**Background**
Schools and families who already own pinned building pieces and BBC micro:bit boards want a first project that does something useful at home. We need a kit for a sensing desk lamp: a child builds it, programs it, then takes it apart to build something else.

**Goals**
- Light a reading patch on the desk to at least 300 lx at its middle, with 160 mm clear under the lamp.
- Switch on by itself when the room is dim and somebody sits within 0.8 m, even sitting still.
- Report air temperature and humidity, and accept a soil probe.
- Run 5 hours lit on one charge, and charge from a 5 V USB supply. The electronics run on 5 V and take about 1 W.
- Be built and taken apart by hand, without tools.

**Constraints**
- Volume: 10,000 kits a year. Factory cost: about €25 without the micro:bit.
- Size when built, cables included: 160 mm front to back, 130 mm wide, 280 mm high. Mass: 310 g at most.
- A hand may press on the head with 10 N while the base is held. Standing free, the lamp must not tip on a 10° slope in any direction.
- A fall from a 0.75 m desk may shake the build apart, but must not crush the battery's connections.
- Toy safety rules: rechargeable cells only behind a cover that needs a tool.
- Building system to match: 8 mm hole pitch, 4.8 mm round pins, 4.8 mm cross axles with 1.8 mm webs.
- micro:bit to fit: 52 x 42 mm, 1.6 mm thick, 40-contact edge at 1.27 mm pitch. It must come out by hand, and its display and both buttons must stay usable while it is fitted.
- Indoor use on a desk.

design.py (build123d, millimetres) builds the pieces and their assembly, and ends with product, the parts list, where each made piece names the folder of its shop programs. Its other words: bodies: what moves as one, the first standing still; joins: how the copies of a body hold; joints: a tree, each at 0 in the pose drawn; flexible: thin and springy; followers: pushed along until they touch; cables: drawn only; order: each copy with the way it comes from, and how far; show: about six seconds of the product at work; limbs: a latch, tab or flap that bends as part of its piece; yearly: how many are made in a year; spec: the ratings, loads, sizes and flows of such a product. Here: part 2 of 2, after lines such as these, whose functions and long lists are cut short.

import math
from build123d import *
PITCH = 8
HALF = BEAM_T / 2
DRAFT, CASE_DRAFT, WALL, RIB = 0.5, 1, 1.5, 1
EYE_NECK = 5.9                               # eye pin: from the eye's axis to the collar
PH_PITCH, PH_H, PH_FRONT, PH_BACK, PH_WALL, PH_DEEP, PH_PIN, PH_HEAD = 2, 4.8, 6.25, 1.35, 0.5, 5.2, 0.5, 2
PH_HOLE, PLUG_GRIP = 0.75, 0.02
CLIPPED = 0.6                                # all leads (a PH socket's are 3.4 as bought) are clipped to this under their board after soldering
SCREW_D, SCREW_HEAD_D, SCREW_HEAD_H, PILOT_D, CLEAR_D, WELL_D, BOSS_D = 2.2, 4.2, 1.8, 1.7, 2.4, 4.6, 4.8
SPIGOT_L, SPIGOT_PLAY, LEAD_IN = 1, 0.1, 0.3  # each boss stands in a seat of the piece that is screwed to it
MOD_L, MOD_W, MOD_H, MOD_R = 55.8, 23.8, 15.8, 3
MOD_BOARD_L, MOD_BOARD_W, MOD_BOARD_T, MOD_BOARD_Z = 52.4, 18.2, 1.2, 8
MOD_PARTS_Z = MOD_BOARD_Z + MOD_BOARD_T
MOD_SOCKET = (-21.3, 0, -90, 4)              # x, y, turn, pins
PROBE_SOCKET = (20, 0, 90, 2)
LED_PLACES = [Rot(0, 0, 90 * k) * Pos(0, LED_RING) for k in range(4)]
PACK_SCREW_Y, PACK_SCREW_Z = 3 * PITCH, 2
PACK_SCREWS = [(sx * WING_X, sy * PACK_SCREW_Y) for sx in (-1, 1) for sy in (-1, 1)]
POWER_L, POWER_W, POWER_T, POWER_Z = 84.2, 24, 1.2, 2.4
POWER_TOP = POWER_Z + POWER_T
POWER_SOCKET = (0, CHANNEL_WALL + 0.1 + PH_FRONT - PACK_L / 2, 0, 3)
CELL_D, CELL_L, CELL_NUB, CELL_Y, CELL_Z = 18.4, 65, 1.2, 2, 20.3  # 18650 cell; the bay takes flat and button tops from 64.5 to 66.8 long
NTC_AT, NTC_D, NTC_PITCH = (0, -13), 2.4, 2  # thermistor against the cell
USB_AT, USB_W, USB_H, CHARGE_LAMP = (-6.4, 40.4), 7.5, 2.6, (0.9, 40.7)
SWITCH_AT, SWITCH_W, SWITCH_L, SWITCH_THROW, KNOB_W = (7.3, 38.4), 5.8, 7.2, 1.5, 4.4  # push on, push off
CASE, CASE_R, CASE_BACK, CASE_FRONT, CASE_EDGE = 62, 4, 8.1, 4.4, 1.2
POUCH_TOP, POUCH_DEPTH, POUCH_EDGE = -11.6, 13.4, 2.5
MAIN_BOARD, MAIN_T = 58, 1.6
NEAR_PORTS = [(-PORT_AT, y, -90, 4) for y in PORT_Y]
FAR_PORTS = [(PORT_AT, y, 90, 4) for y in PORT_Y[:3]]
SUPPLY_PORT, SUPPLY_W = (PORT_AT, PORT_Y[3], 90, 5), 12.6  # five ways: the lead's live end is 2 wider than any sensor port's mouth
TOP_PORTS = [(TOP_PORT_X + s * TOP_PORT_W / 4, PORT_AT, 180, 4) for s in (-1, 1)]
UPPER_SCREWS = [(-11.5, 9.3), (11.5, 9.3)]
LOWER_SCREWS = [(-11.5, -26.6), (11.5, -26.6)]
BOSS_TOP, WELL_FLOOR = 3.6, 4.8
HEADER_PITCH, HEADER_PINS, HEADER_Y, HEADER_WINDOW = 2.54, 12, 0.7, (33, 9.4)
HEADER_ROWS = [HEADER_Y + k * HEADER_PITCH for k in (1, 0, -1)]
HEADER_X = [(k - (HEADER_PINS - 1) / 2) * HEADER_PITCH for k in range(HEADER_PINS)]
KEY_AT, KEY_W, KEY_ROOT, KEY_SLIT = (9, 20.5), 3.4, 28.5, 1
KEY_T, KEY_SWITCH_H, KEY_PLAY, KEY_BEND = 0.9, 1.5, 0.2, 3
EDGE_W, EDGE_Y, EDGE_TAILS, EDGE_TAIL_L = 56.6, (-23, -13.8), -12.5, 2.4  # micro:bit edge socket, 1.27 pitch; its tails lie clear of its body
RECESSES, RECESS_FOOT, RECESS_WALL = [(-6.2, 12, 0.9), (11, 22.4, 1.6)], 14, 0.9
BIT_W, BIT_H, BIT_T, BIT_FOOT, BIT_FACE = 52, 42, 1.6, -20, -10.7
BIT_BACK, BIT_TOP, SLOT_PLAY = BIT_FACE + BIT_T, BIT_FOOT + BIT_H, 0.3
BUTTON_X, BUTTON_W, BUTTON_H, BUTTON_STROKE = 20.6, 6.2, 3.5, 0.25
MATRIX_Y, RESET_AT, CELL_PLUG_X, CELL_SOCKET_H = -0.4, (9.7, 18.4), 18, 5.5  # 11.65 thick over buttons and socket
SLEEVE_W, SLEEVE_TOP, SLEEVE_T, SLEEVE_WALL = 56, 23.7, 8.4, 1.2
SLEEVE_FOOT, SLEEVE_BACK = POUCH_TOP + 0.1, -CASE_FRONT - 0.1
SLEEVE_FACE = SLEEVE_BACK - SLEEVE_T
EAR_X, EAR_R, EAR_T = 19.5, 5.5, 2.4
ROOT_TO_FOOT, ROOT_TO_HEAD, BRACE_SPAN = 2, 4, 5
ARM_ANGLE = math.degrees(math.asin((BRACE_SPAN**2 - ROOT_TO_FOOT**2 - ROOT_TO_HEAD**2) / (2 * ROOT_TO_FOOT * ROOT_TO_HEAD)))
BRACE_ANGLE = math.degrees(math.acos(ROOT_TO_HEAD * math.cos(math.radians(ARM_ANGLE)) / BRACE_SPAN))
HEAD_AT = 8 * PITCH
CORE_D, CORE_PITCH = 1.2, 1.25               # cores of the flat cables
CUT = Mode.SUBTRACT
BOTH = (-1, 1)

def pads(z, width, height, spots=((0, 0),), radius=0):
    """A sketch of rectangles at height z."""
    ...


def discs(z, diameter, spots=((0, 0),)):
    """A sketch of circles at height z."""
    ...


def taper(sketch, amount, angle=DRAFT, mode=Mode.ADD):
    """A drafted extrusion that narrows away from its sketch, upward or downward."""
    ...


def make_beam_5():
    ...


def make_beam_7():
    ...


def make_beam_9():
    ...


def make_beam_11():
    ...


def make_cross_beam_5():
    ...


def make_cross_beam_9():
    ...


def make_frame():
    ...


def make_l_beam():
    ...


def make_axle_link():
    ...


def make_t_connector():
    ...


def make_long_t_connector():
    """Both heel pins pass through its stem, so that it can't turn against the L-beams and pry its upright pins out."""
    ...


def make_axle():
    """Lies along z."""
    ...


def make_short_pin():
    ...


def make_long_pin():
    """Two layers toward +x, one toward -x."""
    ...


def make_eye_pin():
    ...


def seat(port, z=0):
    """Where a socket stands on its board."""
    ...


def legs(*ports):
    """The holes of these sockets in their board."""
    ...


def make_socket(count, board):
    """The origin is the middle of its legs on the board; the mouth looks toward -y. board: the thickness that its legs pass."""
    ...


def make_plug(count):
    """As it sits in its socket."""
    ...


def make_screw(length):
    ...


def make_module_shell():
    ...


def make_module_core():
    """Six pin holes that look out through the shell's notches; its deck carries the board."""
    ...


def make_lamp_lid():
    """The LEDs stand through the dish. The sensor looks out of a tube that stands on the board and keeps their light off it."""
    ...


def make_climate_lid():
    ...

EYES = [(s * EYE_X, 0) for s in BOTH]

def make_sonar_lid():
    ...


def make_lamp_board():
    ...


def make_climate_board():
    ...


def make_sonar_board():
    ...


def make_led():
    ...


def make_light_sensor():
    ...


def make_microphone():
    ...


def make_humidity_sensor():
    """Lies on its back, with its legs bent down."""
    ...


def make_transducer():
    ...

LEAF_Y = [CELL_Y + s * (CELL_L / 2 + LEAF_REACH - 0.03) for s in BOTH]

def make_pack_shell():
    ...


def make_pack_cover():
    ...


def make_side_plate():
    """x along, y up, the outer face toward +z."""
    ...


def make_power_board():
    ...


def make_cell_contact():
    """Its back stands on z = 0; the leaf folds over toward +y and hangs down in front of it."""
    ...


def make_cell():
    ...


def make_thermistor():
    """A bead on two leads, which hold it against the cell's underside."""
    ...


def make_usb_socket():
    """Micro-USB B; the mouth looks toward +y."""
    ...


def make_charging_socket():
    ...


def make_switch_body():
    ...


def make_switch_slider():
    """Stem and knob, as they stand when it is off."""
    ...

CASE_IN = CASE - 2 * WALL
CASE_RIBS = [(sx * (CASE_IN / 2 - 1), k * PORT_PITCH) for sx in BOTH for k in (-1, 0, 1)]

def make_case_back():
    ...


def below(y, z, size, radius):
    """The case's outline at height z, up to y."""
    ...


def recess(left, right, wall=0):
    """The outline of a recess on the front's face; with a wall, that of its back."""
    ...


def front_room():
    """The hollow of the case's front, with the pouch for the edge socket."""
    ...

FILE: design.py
def make_case_front():
    floor, pouch_floor = WALL - CASE_FRONT, WALL - POUCH_DEPTH
    with BuildPart() as piece:
        taper(pads(0, CASE, CASE, radius=CASE_R), -CASE_FRONT, CASE_DRAFT)
        taper(below(POUCH_TOP, 0, CASE, CASE_R), -POUCH_DEPTH, CASE_DRAFT)
        fillet(piece.edges().group_by(Axis.Z)[0].filter_by(lambda edge: edge.center().Y < POUCH_TOP - 1), POUCH_EDGE)
        add(front_room(), mode=CUT)
        # bosses through the board, and the ribs that it lies on
        taper(discs(floor, BOSS_D, UPPER_SCREWS), BOSS_TOP - floor)
        taper(discs(pouch_floor, BOSS_D + 0.1, LOWER_SCREWS), BOSS_TOP - pouch_floor)
        taper(pads(pouch_floor, 2, 2.4, [(x, y - 2.6) for x, y in LOWER_SCREWS]), -MAIN_T - pouch_floor)
        extrude(discs(BOSS_TOP, PILOT_D, UPPER_SCREWS), floor - 0.3 - BOSS_TOP, mode=CUT)
        taper(discs(BOSS_TOP, PILOT_D + 0.05, LOWER_SCREWS), pouch_floor - BOSS_TOP, mode=CUT)
        taper(discs(BOSS_TOP, PILOT_D + 2 * LEAD_IN, UPPER_SCREWS + LOWER_SCREWS), -2 * LEAD_IN, 45, mode=CUT)
        taper(pads(pouch_floor, RIB + 0.2, 2, [(x, EDGE_Y[0] - 1.05) for x, _ in LOWER_SCREWS]), floor - pouch_floor)  # these take the push on the edge socket
        extrude(pads(floor, 3, RIB, [spot for spot in CASE_RIBS if spot[1] > POUCH_TOP] + [(0, CASE_IN / 2 - 1)]), -MAIN_T - floor)
        for left, right, depth in RECESSES:
            extrude(recess(left, right), depth, mode=CUT)
        with BuildSketch(Plane.XZ.offset(-POUCH_TOP - 1)):
            with Locations((0, BIT_FACE + BIT_T / 2)):
                Rectangle(BIT_W + 2 * SLOT_PLAY, BIT_T + 2 * SLOT_PLAY)
        extrude(amount=WALL + 1.5, mode=CUT)
    return piece.part


MAIN_PORTS = NEAR_PORTS + FAR_PORTS + TOP_PORTS + [SUPPLY_PORT]
BOSS_HOLE = BOSS_D + 0.2


def make_main_board():
    with BuildPart() as piece:
        extrude(pads(0, MAIN_BOARD, MAIN_BOARD, radius=CASE_R - WALL), MAIN_T)
        extrude(discs(0, BOSS_HOLE, UPPER_SCREWS), MAIN_T, mode=CUT)
        extrude(pads(0, BOSS_HOLE, 2 * BOSS_HOLE, [(x, y - BOSS_HOLE / 2) for x, y in LOWER_SCREWS], 2), MAIN_T, mode=CUT)
        extrude(discs(0, PH_HOLE, legs(*MAIN_PORTS)), MAIN_T, mode=CUT)
        extrude(discs(0, 1, [(x, y) for x in HEADER_X for y in HEADER_ROWS]), MAIN_T, mode=CUT)
    return piece.part


def make_header():
    with BuildPart() as piece:
        extrude(pads(0, HEADER_PINS * HEADER_PITCH, 2.4), 2.5)
        extrude(pads(-MAIN_T - CLIPPED, 0.64, 0.64, [(x, 0) for x in HEADER_X]), MAIN_T + CLIPPED + CASE_BACK - 0.4)
    return piece.part


def make_key_switch():
    with BuildPart() as piece:
        extrude(pads(0, 5.2, 5.2), 1)
        extrude(discs(1, 2.1), -0.6, mode=CUT)
    return piece.part


def make_key_plunger():
    with BuildPart() as piece:
        extrude(discs(KEY_SWITCH_H, 2), 0.4 + BUTTON_STROKE - KEY_SWITCH_H)
    return piece.part


def make_edge_socket():
    """Stands under the board, in the controller's axes. It goes on after the ports' leads are soldered and clipped; an iron reaches its tails."""
    low, high = EDGE_Y
    with BuildPart() as piece:
        extrude(pads(-MAIN_T - 1, EDGE_W, high - low, [(0, (low + high) / 2)]), BIT_FACE - 1 + MAIN_T + 1)
        extrude(pads(-MAIN_T, BIT_W - 1, 0.6, [(0, high - 0.3)]), -1)
        extrude(pads(-MAIN_T, BIT_W - 1, 2 * (EDGE_TAILS - high), [(0, EDGE_TAILS - 0.3)]), -0.3)
        extrude(pads(-MAIN_T, 30, 1.5, [(0, low + 0.75)]), -1)
        extrude(pads(BIT_FACE + PLUG_GRIP / 2, BIT_W - PLUG_GRIP, 10, [(0, BIT_FOOT + 5)]), BIT_T - PLUG_GRIP, mode=CUT)
    return piece.part


def matrix(pitch):
    return [(i * pitch, MATRIX_Y + k * pitch) for i in range(-2, 3) for k in range(-2, 3)]


def make_microbit():
    """In the controller's axes: the display looks toward -z."""
    with BuildPart() as piece:
        extrude(pads(BIT_FACE, BIT_W, BIT_H, [(0, BIT_FOOT + BIT_H / 2)], 2.5), BIT_T)
        extrude(discs(BIT_FACE, 4, [(x, BIT_FOOT + 6.5) for x in (-21.9, -11.4, 0, 11.4, 21.9)]), BIT_T, mode=CUT)
        extrude(pads(BIT_FACE, 0.8, 1.6, matrix(4)), -0.6)
        extrude(pads(BIT_BACK, 6, 6, [(-15, 6), (15, 5)]), 1)  # processor and USB chip
        extrude(pads(BIT_BACK, 2, 2, [(-17, -6)]), 1)          # motion sensor
    return piece.part


def make_button_body():
    with BuildPart() as piece:
        extrude(pads(0, BUTTON_W, BUTTON_W, radius=0.3), BUTTON_H)
        extrude(discs(BUTTON_H, 3.5), -1, mode=CUT)
    return piece.part


def make_button_cap():
    with BuildPart() as piece:
        extrude(discs(BUTTON_H - 1 + BUTTON_STROKE, 3.4), 1.8)
        chamfer(piece.edges().group_by(Axis.Z)[-1], 0.2)
    return piece.part


def make_cell_socket():
    """The micro:bit's own two-pin battery socket; the mouth looks toward +y."""
    with BuildPart() as piece:
        extrude(pads(0, 7.9, 6), CELL_SOCKET_H)
        extrude(pads(CELL_SOCKET_H - PH_WALL, 4.9, 5, [(0, 0.5)]), 2 * PH_WALL - PH_H, mode=CUT)
    return piece.part


def sleeve_room():
    """The pocket that the micro:bit slides into, with the openings over its sockets."""
    middle, length = (SLEEVE_FOOT + BIT_TOP) / 2, BIT_TOP - SLEEVE_FOOT
    inner = SLEEVE_BACK - SLEEVE_WALL
    with BuildPart() as room:
        extrude(pads(BIT_FACE, BIT_W, length, [(0, middle)]), BIT_T)
        extrude(pads(BIT_FACE - 0.7, BIT_W - 3, length, [(0, middle)]), inner - BIT_FACE + 0.7)
        extrude(pads(BIT_BACK - 0.3, 10, 6, [(0, BIT_TOP)]), inner - BIT_BACK + 0.3)
        extrude(pads(BIT_BACK, 16.4, 6, [(14.4, BIT_TOP)]), inner - BIT_BACK)
    return room.part


def make_sleeve():
    middle = SLEEVE_FACE + SLEEVE_T / 2
    with BuildPart() as piece:
        with BuildSketch(Plane.XY.offset(SLEEVE_FACE)) as outline:
            with Locations((0, SLEEVE_FOOT)):
                Rectangle(SLEEVE_W, SLEEVE_TOP - SLEEVE_FOOT, align=(Align.CENTER, Align.MIN))
            fillet(outline.vertices().group_by(Axis.Y)[-1], 4)
        extrude(amount=SLEEVE_T)
        fillet(piece.edges().filter_by(lambda edge: edge.center().Y > SLEEVE_FOOT + 1 and abs(edge.center().Z - middle) > 1), 1.2)
        with BuildSketch(Plane.XY.offset(middle - EAR_T)):
            with Locations(*[(s * EAR_X, SLEEVE_TOP) for s in BOTH]):
                Ellipse(EAR_R, EAR_R + 1.5)
                Ellipse(EAR_R - 2.3, EAR_R - 1, mode=CUT)
        extrude(amount=EAR_T)
        add(sleeve_room(), mode=CUT)
        extrude(pads(SLEEVE_BACK, 16.4, 12, [(14.4, BIT_TOP - 2)]), -SLEEVE_WALL, mode=CUT)
        extrude(discs(SLEEVE_FACE, 2, [(s * (SLEEVE_W / 2 + 0.5), y) for s in BOTH for y in (5, 9.5, 14)]), SLEEVE_T, mode=CUT)  # grip
        # the cat's face: display holes, button windows, brows, forehead and whiskers
        with BuildSketch(Plane.XY.offset(SLEEVE_FACE)):
            with Locations(*matrix(4.4)):
                Circle(1.4)
            with GridLocations(2 * BUTTON_X, 0, 2, 1):
                RectangleRounded(BUTTON_W + 1.4, BUTTON_W + 1.4, 1.6)
            with Locations(*[Pos(s * (BUTTON_X - 0.5), 8.5) * Rot(0, 0, 20 * s) for s in BOTH]):
                SlotOverall(8, 2.2)
            with Locations((0, 14)):
                SlotOverall(10, 5.5)
        extrude(amount=BIT_FACE - SLEEVE_FACE, mode=CUT)
        extrude(pads(SLEEVE_FACE, 8, 1, [(s * BUTTON_X, y) for s in BOTH for y in (-5.6, -7.6, -9.6)], 0.4), 0.5, mode=CUT)
    return piece.part


# ---------------------------------------------------------------- the build, on the 8 mm grid

X, Y, Z = Vector(1, 0, 0), Vector(0, 1, 0), Vector(0, 0, 1)


def grid(i, j, k, x=X, z=Z):
    """A place on the grid: i pitches ahead of the post, j to the far side, in layer k."""
    return Plane((i * PITCH, j * PITCH, HALF + k * PITCH), x, z).location


def on_arm(i, j, k, x=X, z=Z):
    """The same along the arm, from its root."""
    return ARM * Plane((i * PITCH, j * PITCH, k * PITCH), x, z).location


ARM = grid(-1, 0, 24) * Rot(0, -ARM_ANGLE, 0)
PACK = grid(-1, 0, 1) * Pos(0, 0, -HALF)
CONTROLLER = grid(-3, 0, 7, Y, X) * Pos(0, 0, -EYE_NECK - 0.1 - CASE_BACK)
LAMP = ARM * Pos(HEAD_AT, 0, HALF) * Rot(180, 0, 0)
CLIMATE = ARM * Pos(HEAD_AT, 0, PITCH - HALF)
SONAR = grid(2, 0, 2, -Y, X) * Pos(0, 0, -HALF)
MODULES = (LAMP, CLIMATE, SONAR)
SIDES = ((-1, 1), (1, 2))                    # near and far side: sign, and number of the copy

# Each pin: its place, and the copies that it goes through, from its -x end
SHORT_PINS = {
    "base": [(grid(i, s * j, 0.5, Z, X), f"Frame-{n}", "Pack shell-1") for s, n in SIDES for i, j in ((-3, 5), (1, 1))],
    "foot": [(grid(i, s, 4.5, Z, X), f"Side plate-{n}", tee) for i, n, tee in ((-3, 1, "Long T connector-1"), (1, 2, "T connector-1")) for s in BOTH],
    "eye": [(grid(-3, 2 * s, 4.5, Z, X), "Side plate-1", f"Eye pin-{n}") for s, n in SIDES],
    "sonar": [(grid(1.5, s, 2), "Side plate-2", "Module shell-3") for s in BOTH],
    "column": [(grid(0, 1.5 * s, k, Y * s), f"Beam 9-{n}", f"Cross beam 5-{n}") for s, n in SIDES for k in (18, 20)],
    "neck": [(grid(-0.5, 2 * s, k, -X), f"Cross beam 5-{n}", "Frame-3") for s, n in SIDES for k in (19, 21)],
    "brace": [(grid(-1, 1.5 * s, 24 - ROOT_TO_FOOT, -Y * s), "Frame-3", f"Brace-{n}") for s, n in SIDES],
    "lamp": [(on_arm(i, 1.5 * s, 0, Y * s), "Module core-1", f"Cross beam 9-{n}") for s, n in SIDES for i in (6, 10)],
    "rail": [(on_arm(i, 2 * s, -0.5, -Z, Y), f"Cross beam 9-{n}", f"Beam 11-{n}") for s, n in SIDES for i in (5, 9)],
    "climate": [(on_arm(i, 0, 0.5, Z, X), "Module shell-1", "Module shell-2") for i in (7, 9)],
    "root": [(place, inner, f"Beam 5-{n}") for s, n in SIDES
             for place, inner in ((on_arm(0, 2.5 * s, 0, Y * s), "Frame-3"), (on_arm(2, 2.5 * s, 0, Y * s), f"Cross beam 9-{n}"))],
}
LONG_PINS = {
    "lower": [(grid(0, 0.5, k, -Y), "Beam 7-2", middle, "Beam 7-1") for k, middle in ((5, "T connector-1"), (8, "Axle link-1"), (9, "Beam 5-3"), (11, "Beam 5-3"))],
    "upper": [(grid(0, 0.5, k, -Y), "Beam 9-2", "Beam 5-3", "Beam 9-1") for k in (12, 13)],
    "heel": [(grid(i, 0.5, 5, -Y), "L beam-2", "Long T connector-1", "L beam-1") for i in (-1, -2)],
    "arm": [(on_arm(ROOT_TO_HEAD, 2.5 * s, 0, -Y * s), f"Beam 5-{n}", f"Cross beam 9-{n}", f"Brace-{n}") for s, n in SIDES],
}

# Four-pin sockets: 1 to 3 in the modules, 4 to 7 near, 8 to 10 far, 11 and 12 on top
SOCKETS_4 = [m * seat(MOD_SOCKET, MOD_PARTS_Z) for m in MODULES] + [CONTROLLER * seat(port) for port in MAIN_PORTS[:-1]]
OUTLET, INLET = PACK * seat(POWER_SOCKET, POWER_TOP), CONTROLLER * seat(SUPPLY_PORT)
PLUGGED = (1, 2, 3, 9, 10, 8)                # lamp, climate and sonar at the module, then at the controller
BUTTONS = [CONTROLLER * Pos(s * BUTTON_X, 0, BIT_FACE) * Rot(180, 0, 0) for s in (1, -1)] + [CONTROLLER * Pos(*RESET_AT, BIT_BACK)]

if __name__ == "__main__":
    frame, beam_5, beam_7, beam_9, beam_11 = make_frame(), make_beam_5(), make_beam_7(), make_beam_9(), make_beam_11()
    cross_5, cross_9, l_beam, eye_pin = make_cross_beam_5(), make_cross_beam_9(), make_l_beam(), make_eye_pin()
    short_pin, long_pin, side_plate, contact = make_short_pin(), make_long_pin(), make_side_plate(), make_cell_contact()
    shell, hole_block, led, can, header = make_module_shell(), make_module_core(), make_led(), make_transducer(), make_header()
    socket_4, plug_4 = make_socket(4, MAIN_T), make_plug(4)
    long_screw, short_screw, button, cap = make_screw(13), make_screw(6.5), make_button_body(), make_button_cap()
    assembly = Compound(children=[
        *[place * frame for place in (grid(0, -3, 0), grid(0, 3, 0), grid(-1, 0, 22, Z, X))],  # Frame
        *[grid(0, s, 8, Z, Y) * beam_7 for s in BOTH],  # Beam 7
        *[grid(0, s, 16, Z, Y) * beam_9 for s in BOTH],  # Beam 9
        *[place * beam_5 for place in (on_arm(2, -3, 0, X, Y), on_arm(2, 3, 0, X, Y), grid(0, 0, 11, Z, Y))],  # Beam 5
        *[on_arm(6, 2 * s, -1) * beam_11 for s in BOTH],  # Beam 11
        *[grid(-1, s, 24 - ROOT_TO_FOOT, X, -Y) * Rot(0, 0, BRACE_ANGLE) * Pos(2 * PITCH, 0) * beam_7 for s in BOTH],  # Brace
        *[grid(0, 2 * s, 19, Z, Y) * cross_5 for s in BOTH],  # Cross beam 5
        *[on_arm(6, 2 * s, 0) * cross_9 for s in BOTH],  # Cross beam 9
        *[grid(-1, s, 5, X, -Y) * l_beam for s in BOTH],  # L beam
        grid(1, 0, 5, -X) * make_t_connector(),  # T connector-1
        grid(-3, 0, 5) * make_long_t_connector(),  # Long T connector-1
        grid(-1, 0, 8, X, -Y) * make_axle_link(),  # Axle link-1
        grid(-1, 0, 8, X, -Y) * make_axle(),  # Axle-1
        *[grid(-3, 2 * s, 5, -X) * eye_pin for s in BOTH],  # Eye pin
        *[pin[0] * short_pin for pins in SHORT_PINS.values() for pin in pins],  # Short pin
        *[pin[0] * long_pin for pins in LONG_PINS.values() for pin in pins],  # Long pin
        PACK * make_pack_shell(),  # Pack shell-1
        PACK * make_pack_cover(),  # Pack cover-1
        *[place * side_plate for place in (grid(-3, 0, 3, -Y, -X), grid(1, 0, 3, Y, X))],  # Side plate
        PACK * Pos(0, 0, POWER_Z) * make_power_board(),  # Power board-1
        *[PACK * Pos(0, y, POWER_TOP) * Rot(0, 0, turn) * contact for y, turn in zip(LEAF_Y, (0, 180))],  # Cell contact
        PACK * Pos(0, CELL_Y - CELL_L / 2, CELL_Z) * Rot(-90, 0, 0) * make_cell(),  # Cell-1
        PACK * Pos(*NTC_AT, POWER_TOP) * make_thermistor(),  # Thermistor-1
        PACK * Pos(*USB_AT, POWER_TOP) * make_charging_socket(),  # Charging socket-1
        PACK * Pos(*SWITCH_AT, POWER_TOP) * make_switch_body(),  # Power switch-1
        PACK * Pos(*SWITCH_AT, POWER_TOP) * make_switch_slider(),  # Power slider-1
        *[PACK * Pos(x, y, PACK_SCREW_Z) * Rot(180, 0, 0) * long_screw for x, y in PACK_SCREWS],  # Pack screw
        CONTROLLER * make_case_back(),  # Case back-1
        CONTROLLER * make_case_front(),  # Case front-1
        CONTROLLER * Pos(0, 0, -MAIN_T) * make_main_board(),  # Main board-1
        CONTROLLER * make_edge_socket(),  # Edge socket-1
        CONTROLLER * Pos(0, HEADER_ROWS[0]) * header,  # Signal header-1
        CONTROLLER * Pos(0, HEADER_ROWS[1]) * header,  # Supply header-1
        CONTROLLER * Pos(0, HEADER_ROWS[2]) * header,  # Ground header-1
        CONTROLLER * Pos(*KEY_AT) * make_key_switch(),  # Key switch-1
        CONTROLLER * Pos(*KEY_AT) * make_key_plunger(),  # Key plunger-1
        *[CONTROLLER * Pos(x, y, WELL_FLOOR) * short_screw for x, y in UPPER_SCREWS + LOWER_SCREWS],  # Case screw
        CONTROLLER * make_microbit(),  # Microbit-1
        *[place * button for place in BUTTONS],  # Microbit button
        *[place * cap for place in BUTTONS],  # Microbit button cap
        CONTROLLER * Pos(0, BIT_TOP - 2, BIT_BACK) * make_usb_socket(),  # Microbit USB-1
        CONTROLLER * Pos(CELL_PLUG_X, BIT_TOP - 3.2, BIT_BACK) * make_cell_socket(),  # Microbit socket-1
        CONTROLLER * make_sleeve(),  # Sleeve-1
        *[module * shell for module in MODULES],  # Module shell
        *[module * hole_block for module in MODULES],  # Module core
        LAMP * Pos(0, 0, MOD_BOARD_Z) * make_lamp_board(),  # Lamp board-1
        *[LAMP * Pos(0, 0, MOD_PARTS_Z) * place * led for place in LED_PLACES],  # Lamp LED
        LAMP * Pos(0, 0, MOD_PARTS_Z) * make_light_sensor(),  # Light sensor-1
        LAMP * make_lamp_lid(),  # Lamp lid-1
        CLIMATE * Pos(0, 0, MOD_BOARD_Z) * make_climate_board(),  # Climate board-1
        CLIMATE * Pos(0, 0, MOD_PARTS_Z) * make_humidity_sensor(),  # Humidity sensor-1
        CLIMATE * seat(PROBE_SOCKET, MOD_PARTS_Z) * make_socket(2, MOD_BOARD_T),  # Socket 2-1
        CLIMATE * make_climate_lid(),  # Climate lid-1
        SONAR * Pos(0, 0, MOD_BOARD_Z) * make_sonar_board(),  # Sonar board-1
        *[SONAR * Pos(x, y, MOD_PARTS_Z) * can for x, y in EYES],  # Transducer
        SONAR * Pos(0, 0, MOD_PARTS_Z) * make_microphone(),  # Microphone-1
        SONAR * make_sonar_lid(),  # Sonar lid-1
        *[place * socket_4 for place in SOCKETS_4],  # Socket 4
        OUTLET * make_socket(3, POWER_T),  # Socket 3-1
        INLET * make_socket(5, MAIN_T),  # Socket 5-1
        *[SOCKETS_4[n - 1] * plug_4 for n in PLUGGED],  # Plug 4
        OUTLET * make_plug(3),  # Plug 3-1
        INLET * make_plug(5),  # Plug 5-1
    ])


# ---------------------------------------------------------------- product

def numbered(name, table):
    """The pins of each stage, as (copy, place, what it joins)."""
    count = iter(range(1, 100))
    return {stage: [(f"{name}-{next(count)}", pin[0], pin[1:]) for pin in pins] for stage, pins in table.items()}


def copies(name, *numbers):
    return [f"{name}-{n}" for n in numbers]


def spot(place, x=0, y=0, z=0):
    return [round(v, 3) for v in (place * Pos(x, y, z)).position]


def way(place, direction):
    """A direction of that place, in the product's axes."""
    return [round(v, 5) for v in (place * Pos(direction)).position - place.position]


def put(names, direction, travel=30):
    return {"put": names if isinstance(names, list) else [names], "from": list(direction), "travel": travel}


def put_pins(pins, sign=1):
    """Each pin is pushed home along its own axis."""
    return [put(name, way(place, X * sign), 2 * PITCH + 2) for name, place, _ in pins]


def plug_in(name, socket):
    return put(name, way(socket, -Y), 8)


def at_plug(socket, sign):
    """The end of a cable in a plug: point, heading, the way its cores lie, and their pitch."""
    return spot(socket, 0, -PH_FRONT - PH_HEAD, PH_H / 2), way(socket, -Y * sign), way(socket, X), PH_PITCH


def flat_cable(cores, finish, start, points, end):
    """Cores side by side from plug to plug; each point has its heading and the way the cores lie."""
    stations, lines, last = [at_plug(start, 1), *[(*point, CORE_PITCH) for point in points], at_plug(end, -1)], [[] for _ in range(cores)], None
    for point, heading, across, pitch in stations:
        heading = Vector(heading).normalized()
        across = (Vector(across) - heading * heading.dot(Vector(across))).normalized()
        last = across = -across if last is not None and across.dot(last) < 0 else across
        for k, line in enumerate(lines):
            line.append(["lamp", [round(v, 2) for v in Vector(point) + across * pitch * (k - (cores - 1) / 2)], [round(v, 3) for v in heading]])
    return [{"d": CORE_D, "finish": finish, "through": line} for line in lines]


def module_steps(n, place, board, parts, lid):
    """Stacked into the upturned lid, so that the hooks have passed the board before the shell bends them."""
    up, back = way(place, Z), way(place, -Z)
    return {"group": f"module {n}", "steps": [
        {"group": f"board {n}", "steps": [{"put": [board]}, put(parts, up), put(f"Socket 4-{n}", up)]},
        {"put": [lid]}, put(f"@board {n}", back), put(f"Module core-{n}", back), put(f"Module shell-{n}", back), plug_in(f"Plug 4-{n}", SOCKETS_4[n - 1])]}


def moulded(folder, finish, material="ABS"):
    return {"folder": folder, "material": material, "finish": finish}


def bought(name, finish, grams, material="PA6"):
    return {"bought": name, "finish": finish, "material": material, "grams": grams}


SHORT, LONG = numbered("Short pin", SHORT_PINS), numbered("Long pin", LONG_PINS)
ALL_PINS = [pin for table in (SHORT, LONG) for pins in table.values() for pin in pins]
WHITE, IVORY, GREEN, BLACK = "#f1f0f5 plastic", "#f6f0ea plastic", "#b4d41e plastic", "#1d1b20 plastic"
BLUE, PIN_BLUE, GREY, BEIGE = "#12aaf0 plastic", "#1273c8 plastic", "#9aa0b4 plastic", "#ecd2a8 plastic"
MICROBIT, PUSH_SWITCH = "BBC micro:bit V1.5 controller 3.3 V 0.1 W with 25 LEDs and push buttons", "latching push switch 5.8 x 5.8 with knob, right angle, 30 V 0.1 A"
TACTILE_SWITCH = "tactile switch 5.2 x 5.2 x 1.5, 12 V 50 mA"
MAIN_SOCKETS = copies("Socket 4", *range(4, 13)) + ["Socket 5-1"]
HEADERS = ["Signal header-1", "Supply header-1", "Ground header-1"]
BIT_PARTS = ["Microbit-1", *copies("Microbit button", 1, 2, 3), *copies("Microbit button cap", 1, 2, 3), "Microbit USB-1", "Microbit socket-1"]
SOLDERED = {
    "Power board-1": ["Socket 3-1", "Charging socket-1", "Power switch-1", "Thermistor-1", *copies("Cell contact", 1, 2)],
    "Main board-1": [*MAIN_SOCKETS, *HEADERS, "Key switch-1", "Edge socket-1"],
    "Lamp board-1": ["Socket 4-1", "Light sensor-1", *copies("Lamp LED", 1, 2, 3, 4)],
    "Climate board-1": ["Socket 4-2", "Socket 2-1", "Humidity sensor-1"],
    "Sonar board-1": ["Socket 4-3", "Microphone-1", *copies("Transducer", 1, 2)],
}
ARM_UP, ARM_OUT, KEY_HALF = way(ARM, Z), way(ARM, X), KEY_W / 2 + 0.1

product = {
    "name": "Micro:bit building-kit desk lamp",
    "yearly": 10000,
    "pieces": {
        "Frame": moulded("frame", IVORY),
        "Beam 5": moulded("beam_5", GREEN),
        "Beam 7": moulded("beam_7", GREEN),
        "Beam 9": moulded("beam_9", GREEN),
        "Beam 11": moulded("beam_11", GREEN),
        "Brace": moulded("beam_7", BLACK),
        "Cross beam 5": moulded("cross_beam_5", BLACK),
        "Cross beam 9": moulded("cross_beam_9", BLACK),
        "L beam": moulded("l_beam", IVORY),
        "T connector": moulded("t_connector", BLACK),
        "Long T connector": moulded("long_t_connector", BLACK),
        "Axle link": moulded("axle_link", BLACK),
        "Axle": moulded("axle", "#b4b2b8 plastic", "acetal (POM)"),
        "Eye pin": moulded("eye_pin", GREEN, "acetal (POM)"),
        "Short pin": moulded("short_pin", BLACK, "acetal (POM)"),
        "Long pin": moulded("long_pin", PIN_BLUE, "acetal (POM)"),
        "Pack shell": moulded("pack_shell", WHITE),
        "Pack cover": moulded("pack_cover", WHITE),
        "Side plate": moulded("side_plate", BLUE),
        "Cell contact": {"folder": "cell_contact", "material": "spring steel", "finish": "nickel", "flexible": True},
        "Case back": moulded("case_back", WHITE),
        "Case front": moulded("case_front", WHITE),
        "Sleeve": moulded("sleeve", "#1eb0f0 rubber", "silicone"),
        "Module shell": moulded("module_shell", WHITE),
        "Module core": moulded("module_core", GREY),
        "Lamp lid": moulded("lamp_lid", BLUE),
        "Climate lid": moulded("climate_lid", BLUE),
        "Sonar lid": moulded("sonar_lid", BLUE),
        **{f"{name} board": {"folder": f"{name.lower()}_board", "material": "FR4", "finish": "black plastic"} for name in ("Power", "Main", "Lamp", "Climate", "Sonar")},
        "Cell": {"bought": "CELL 18650", "grams": 45},
        "Pack screw": {"bought": "TAPPING 2.2x13"},
        "Case screw": {"bought": "TAPPING 2.2x6.5"},
        "Charging socket": bought("micro-USB B socket with four through-hole legs, 5 V 1.8 A", "stainless steel", 0.3, "stainless steel 304"),
        "Thermistor": bought("NTC bead thermistor MF52, 10 k", BLACK, 0.05),
        "Power switch": bought(PUSH_SWITCH, GREY, 0.4),
        "Power slider": bought(PUSH_SWITCH, BLACK, 0.05),
        "Key switch": bought(TACTILE_SWITCH, "stainless steel", 0.1, "stainless steel 304"),
        "Key plunger": bought(TACTILE_SWITCH, "brass", 0.02, "phosphor bronze"),
        "Edge socket": bought("micro:bit edge connector, 40 contacts at 1.27, right angle", BLACK, 5.5),
        "Signal header": bought("pin header 1 x 12, 2.54, yellow", "#e0a020 plastic", 0.7),
        "Supply header": bought("pin header 1 x 12, 2.54, red", "#b02828 plastic", 0.7),
        "Ground header": bought("pin header 1 x 12, 2.54, black", BLACK, 0.7),
        "Microbit": bought(MICROBIT, BLACK, 7.5, "FR4"),
        "Microbit button": bought(MICROBIT, "stainless steel", 0.2, "stainless steel 304"),
        "Microbit button cap": bought(MICROBIT, BLACK, 0.02),
        "Microbit USB": bought(MICROBIT, "stainless steel", 0.3, "stainless steel 304"),
        "Microbit socket": bought(MICROBIT, BEIGE, 0.3),
        "Lamp LED": bought("white LED 3 mm, 3 V 20 mA, 7 lm in a beam of 60 degrees", "#fff6d0 plastic", 0.1, "PC"),
        "Light sensor": bought("phototransistor light sensor SFH 3710, 3.3 V 1 mA", "clear", 0.01, "PC"),
        "Microphone": bought("electret microphone 4 x 1.3, 2 V 0.5 mA", "stainless steel", 0.1, "stainless steel 304"),
        "Humidity sensor": bought("DHT11 humidity and temperature sensor 3.3 V 1 mA", "#3c8cdc plastic", 1, "ABS"),
        "Transducer": bought("ultrasonic transducer 40 kHz, 12.7 x 10: sender 400ST120, receiver 400SR120", "#38363a paint", 2, "aluminium 5052-H32"),
        **{f"Socket {n}": bought(f"JST PH socket S{n}B-PH-K, 2 A", BEIGE, 0.1 * n) for n in (2, 3, 4, 5)},
        **{f"Plug {n}": bought(f"JST PH plug PHR-{n} with crimp contacts, 2 A", WHITE, 0.1 * n) for n in (3, 4, 5)},
    },
    # The brace closes a triangle of pins with the neck and the arm: the lamp is one rigid body, and only its controls move.
    "bodies": {"lamp": ["Frame-1"], "slider": ["Power slider-1"], "button A": ["Microbit button cap-1"], "button B": ["Microbit button cap-2"],
               "plunger": ["Key plunger-1"]},
    "joints": [
        {"name": "power", "type": "slide", "on": "lamp", "moves": "slider", "at": spot(PACK, *SWITCH_AT, POWER_TOP + SWITCH_W / 2), "axis": [0, -1, 0], "range": [0, SWITCH_THROW]},
        *[{"name": name, "type": "slide", "on": "lamp", "moves": name, "at": spot(place, z=BUTTON_H), "axis": [1, 0, 0], "range": [0, BUTTON_STROKE]}
          for name, place in zip(("button A", "button B"), BUTTONS)],
        {"name": "plunger", "type": "slide", "on": "lamp", "moves": "plunger", "at": spot(CONTROLLER, *KEY_AT, KEY_SWITCH_H), "axis": [-1, 0, 0], "range": [0, BUTTON_STROKE]},
    ],
    "limbs": [{"name": "key", "of": "Case back-1", "at": spot(CONTROLLER, KEY_AT[0], KEY_ROOT, CASE_BACK - KEY_T / 2), "axis": [0, 1, 0], "range": [0, KEY_BEND],
               "box": [[KEY_AT[0] - KEY_HALF, KEY_AT[1] - KEY_HALF, 0], [KEY_AT[0] + KEY_HALF, KEY_ROOT, CASE_BACK + 1]]}],
    "followers": [{"joint": "plunger", "between": ["Key plunger-1", "key"], "toward": -1}],
    "joins": [
        *[[name, other, "snap"] for name, _, layers in ALL_PINS for other in (layers[0], layers[-1])],
        *[[name, layers[1], "press"] for name, _, layers in ALL_PINS if len(layers) == 3],
        *[[name, "Case back-1", "snap"] for name in copies("Eye pin", 1, 2)],
        # The springy jaws of each cross hole pinch one of the axle's webs: a light press fit, which a hand slides
        *[["Axle-1", name, "press"] for name in ("L beam-1", "L beam-2", "Axle link-1")],
        *[[f"{name} lid-1", f"Module shell-{n}", "snap"] for n, name in enumerate(("Lamp", "Climate", "Sonar"), 1)],
        *[[part, board, "solder"] for board, parts in SOLDERED.items() for part in parts],
        # Plugs and the micro:bit are held by spring contacts, and pull out by hand
        *[[f"Plug 4-{n}", f"Socket 4-{socket}", "press"] for n, socket in enumerate(PLUGGED, 1)],
        *[[f"Plug {n}-1", f"Socket {n}-1", "press"] for n in (3, 5)],
        ["Microbit-1", "Edge socket-1", "press"],
    ],

    # Rails. Cell: 3.0 to 4.2 V, 2.4 A at most, through a 2.6 A resettable fuse and the protection to the step-up converter. On its USB lead
    # the pack feeds the converter from there, so that the charge ends. The push switch carries only enable signals.
    # 5.1 V, 1 A: from the converter by the white lead to the main board, and through a limit of 0.8 A to its servo header and its motor driver.
    # 3.3 V, 0.3 A: from the main board's regulator to the micro:bit and to every port. The buzzer is on P0.
    # Lamp LEDs (P8; 19 mA each from a step-up converter of their own; 27 lm, about 500 lx on the desk) and light sensor (P1, read while P8 is low): first black cable.
    "cables": [
        *flat_cable(4, "black rubber", SOCKETS_4[0], [
            ((12, -1, 198), (-1, 0, 0.05), Y), ((-8, 0, 196.5), (-1, 0, -0.2), Y), ((-33, 0, 188), (-1, 0, -0.75), Y), ((-43.5, 0, 167), (0, 0, -1), Y),
            ((-25, 0, 139), (1, 0, -0.8), Y), ((-2, 0, 123), (1, 0, -0.75), Y), ((18, 0, 88), (0.1, 0, -1), Y), ((10, 0, 60), (-0.8, 0, -1), Y),
            ((-10, 0, 53), (-1, 0, 0), Y), ((-23, 9, 53), (-0.3, 1, 0), (1, 0.3, 1)), ((-23, 36, 53), (0, 1, 0), Z), ((-29.5, 45, 53), (-1, 0, 0), Z)], SOCKETS_4[8]),
        # climate and ultrasonic cables and the supply lead
        *flat_cable(4, "black rubber", SOCKETS_4[1], [
            ((11, 1.5, 214), (-0.4, 0.2, -1), (0.7, 1, 0)), ((9, 3, 199), (0, 0, -1), X), ((9, 3, 182), (0, 0.1, -1), X), ((10, 20, 125), (-0.05, 0.15, -1), X),
            ((8, 23, 70), (-0.1, 0.1, -1), X), ((-4, 34, 50), (-1, 1, -0.1), (-1, -1, 1)), ((-22, 50, 57), (-1, 0.5, 0.8), (0, -0.5, 1)), ((-33, 46, 66), (-0.8, -1, 0.3), Z)], SOCKETS_4[9]),
        *flat_cable(4, "black rubber", SOCKETS_4[2], [
            ((22, 41, 28), (-0.4, 0.5, 1), (0, -1, 0.6)), ((6, 43, 44.5), (-1, 0, 0.2), Y), ((-20, 47, 45), (-1, 0.2, -0.1), (0, -1, 1)), ((-32, 45, 40), (-1, -0.8, -0.4), Z)], SOCKETS_4[7]),
        *flat_cable(3, "white plastic", OUTLET, [
            ((-15, -51, 11), (-1, -0.2, -0.35), (0.2, -1, 0.6)), ((-28, -48, 5), (-1, 0.9, -0.5), (-1, -1, 0)), ((-31, -34, 1), (0, 1, 0), X), ((-31, 36, 1), (0, 1, 0), X),
            ((-33, 58, 25), (0, 0.3, 1), X), ((-34, 58, 68), (0, -0.3, 1), X), ((-35.5, 44, 81), (0, -1, 0.2), (1, 0, 1))], INLET),
    ],
    # The plugs go in with their cables on them, the lamp's after it has been threaded through frame and post
    "order": [
        {"group": "pack", "steps": [
            {"group": "power board", "steps": [{"put": ["Power board-1"]}, put(["Socket 3-1", "Charging socket-1", "Thermistor-1", *copies("Cell contact", 1, 2)], Z),
                                               put(["Power switch-1", "Power slider-1"], Z)]},
            {"put": ["Pack cover-1"]}, put("@power board", Z), put("Cell-1", Z), put("Pack shell-1", Z, 40), put(copies("Side plate", 1, 2), Z),
            put(copies("Pack screw", 1, 2, 3, 4), -Z)]},
        {"group": "controller", "steps": [
            {"group": "main board", "steps": [{"put": ["Main board-1"]}, put(MAIN_SOCKETS, X), put(["Key switch-1", "Key plunger-1"], X),
                                              *[put(name, X) for name in HEADERS], put("Edge socket-1", -X)]},
            {"group": "microbit", "steps": [{"put": BIT_PARTS}, put("Sleeve-1", Z, 45)]},
            {"put": ["Case front-1"]}, put("@main board", X), put("Case back-1", X), put(copies("Case screw", 1, 2, 3, 4), X), put("@microbit", Z, 50)]},
        module_steps(1, LAMP, "Lamp board-1", SOLDERED["Lamp board-1"][1:], "Lamp lid-1"),
        module_steps(2, CLIMATE, "Climate board-1", SOLDERED["Climate board-1"][1:], "Climate lid-1"),
        module_steps(3, SONAR, "Sonar board-1", SOLDERED["Sonar board-1"][1:], "Sonar lid-1"),
        {"group": "post", "steps": [
            {"put": ["Beam 7-2"]}, *put_pins(LONG["lower"]), put(["T connector-1", "Axle link-1", "Beam 5-3"], -Y), *put_pins(LONG["upper"], -1), put("Beam 9-2", Y),
            put(["Beam 7-1", "Beam 9-1"], -Y), put("Axle-1", -Y), put("L beam-2", Y), *put_pins(LONG["heel"]), put("Long T connector-1", -Y), put("L beam-1", -Y)]},
        {"group": "head", "steps": [
            {"put": ["@module 1"]}, *put_pins(SHORT["lamp"]), put("Cross beam 9-1", -Y), put("Cross beam 9-2", Y), *put_pins(SHORT["rail"]),
            put(copies("Beam 11", 1, 2), way(ARM, -Z)), *put_pins(SHORT["climate"]), put("@module 2", ARM_UP)]},
        {"put": copies("Frame", 1, 2)}, *put_pins(SHORT["base"]), put("@pack", Z), *put_pins(SHORT["foot"] + SHORT["eye"] + SHORT["sonar"]),
        put("@post", Z), put(copies("Eye pin", 1, 2), Z), put("@controller", -X), put("@module 3", X),
        *put_pins(SHORT["column"]), put("Cross beam 5-1", -Y), put("Cross beam 5-2", Y), *put_pins(SHORT["neck"]), put("Frame-3", -X),
        *[{"put": [name], "path": [way(place, X * PITCH), [-30, 0, 0]]} for name, place, _ in SHORT["brace"]],
        *[{"put": [f"Brace-{n}"], "path": [[0, -s * PITCH, 0], [60, 0, 50]]} for s, n in SIDES],
        put("@head", ARM_OUT, 60), *put_pins(LONG["arm"], -1), *put_pins(SHORT["root"]), put("Beam 5-1", -Y), put("Beam 5-2", Y),
        *[plug_in(f"Plug 4-{n}", SOCKETS_4[PLUGGED[n - 1] - 1]) for n in (4, 5, 6)],
        plug_in("Plug 5-1", INLET), plug_in("Plug 3-1", OUTLET),
    ],
    "show": [
        {"move": {"power": SWITCH_THROW}, "seconds": 1},
        {"move": {"button A": BUTTON_STROKE}, "seconds": 0.5}, {"move": {"button A": 0}, "seconds": 0.5},
        {"light": True, "seconds": 3},
        {"move": {"button B": BUTTON_STROKE}, "seconds": 0.5}, {"move": {"button B": 0}, "seconds": 0.5},
        {"move": {"key": KEY_BEND}, "seconds": 0.3}, {"move": {"key": 0}, "seconds": 0.3},
    ],
    "spec": {"grams": 280, "volts": 5, "watts": 1,
             "loads": [{"on": "Climate lid-1", "newtons": 10, "way": [0, 0, -1], "at": spot(CLIMATE, 14, 0, MOD_H)}]},  # a hand on the head, the base held
}
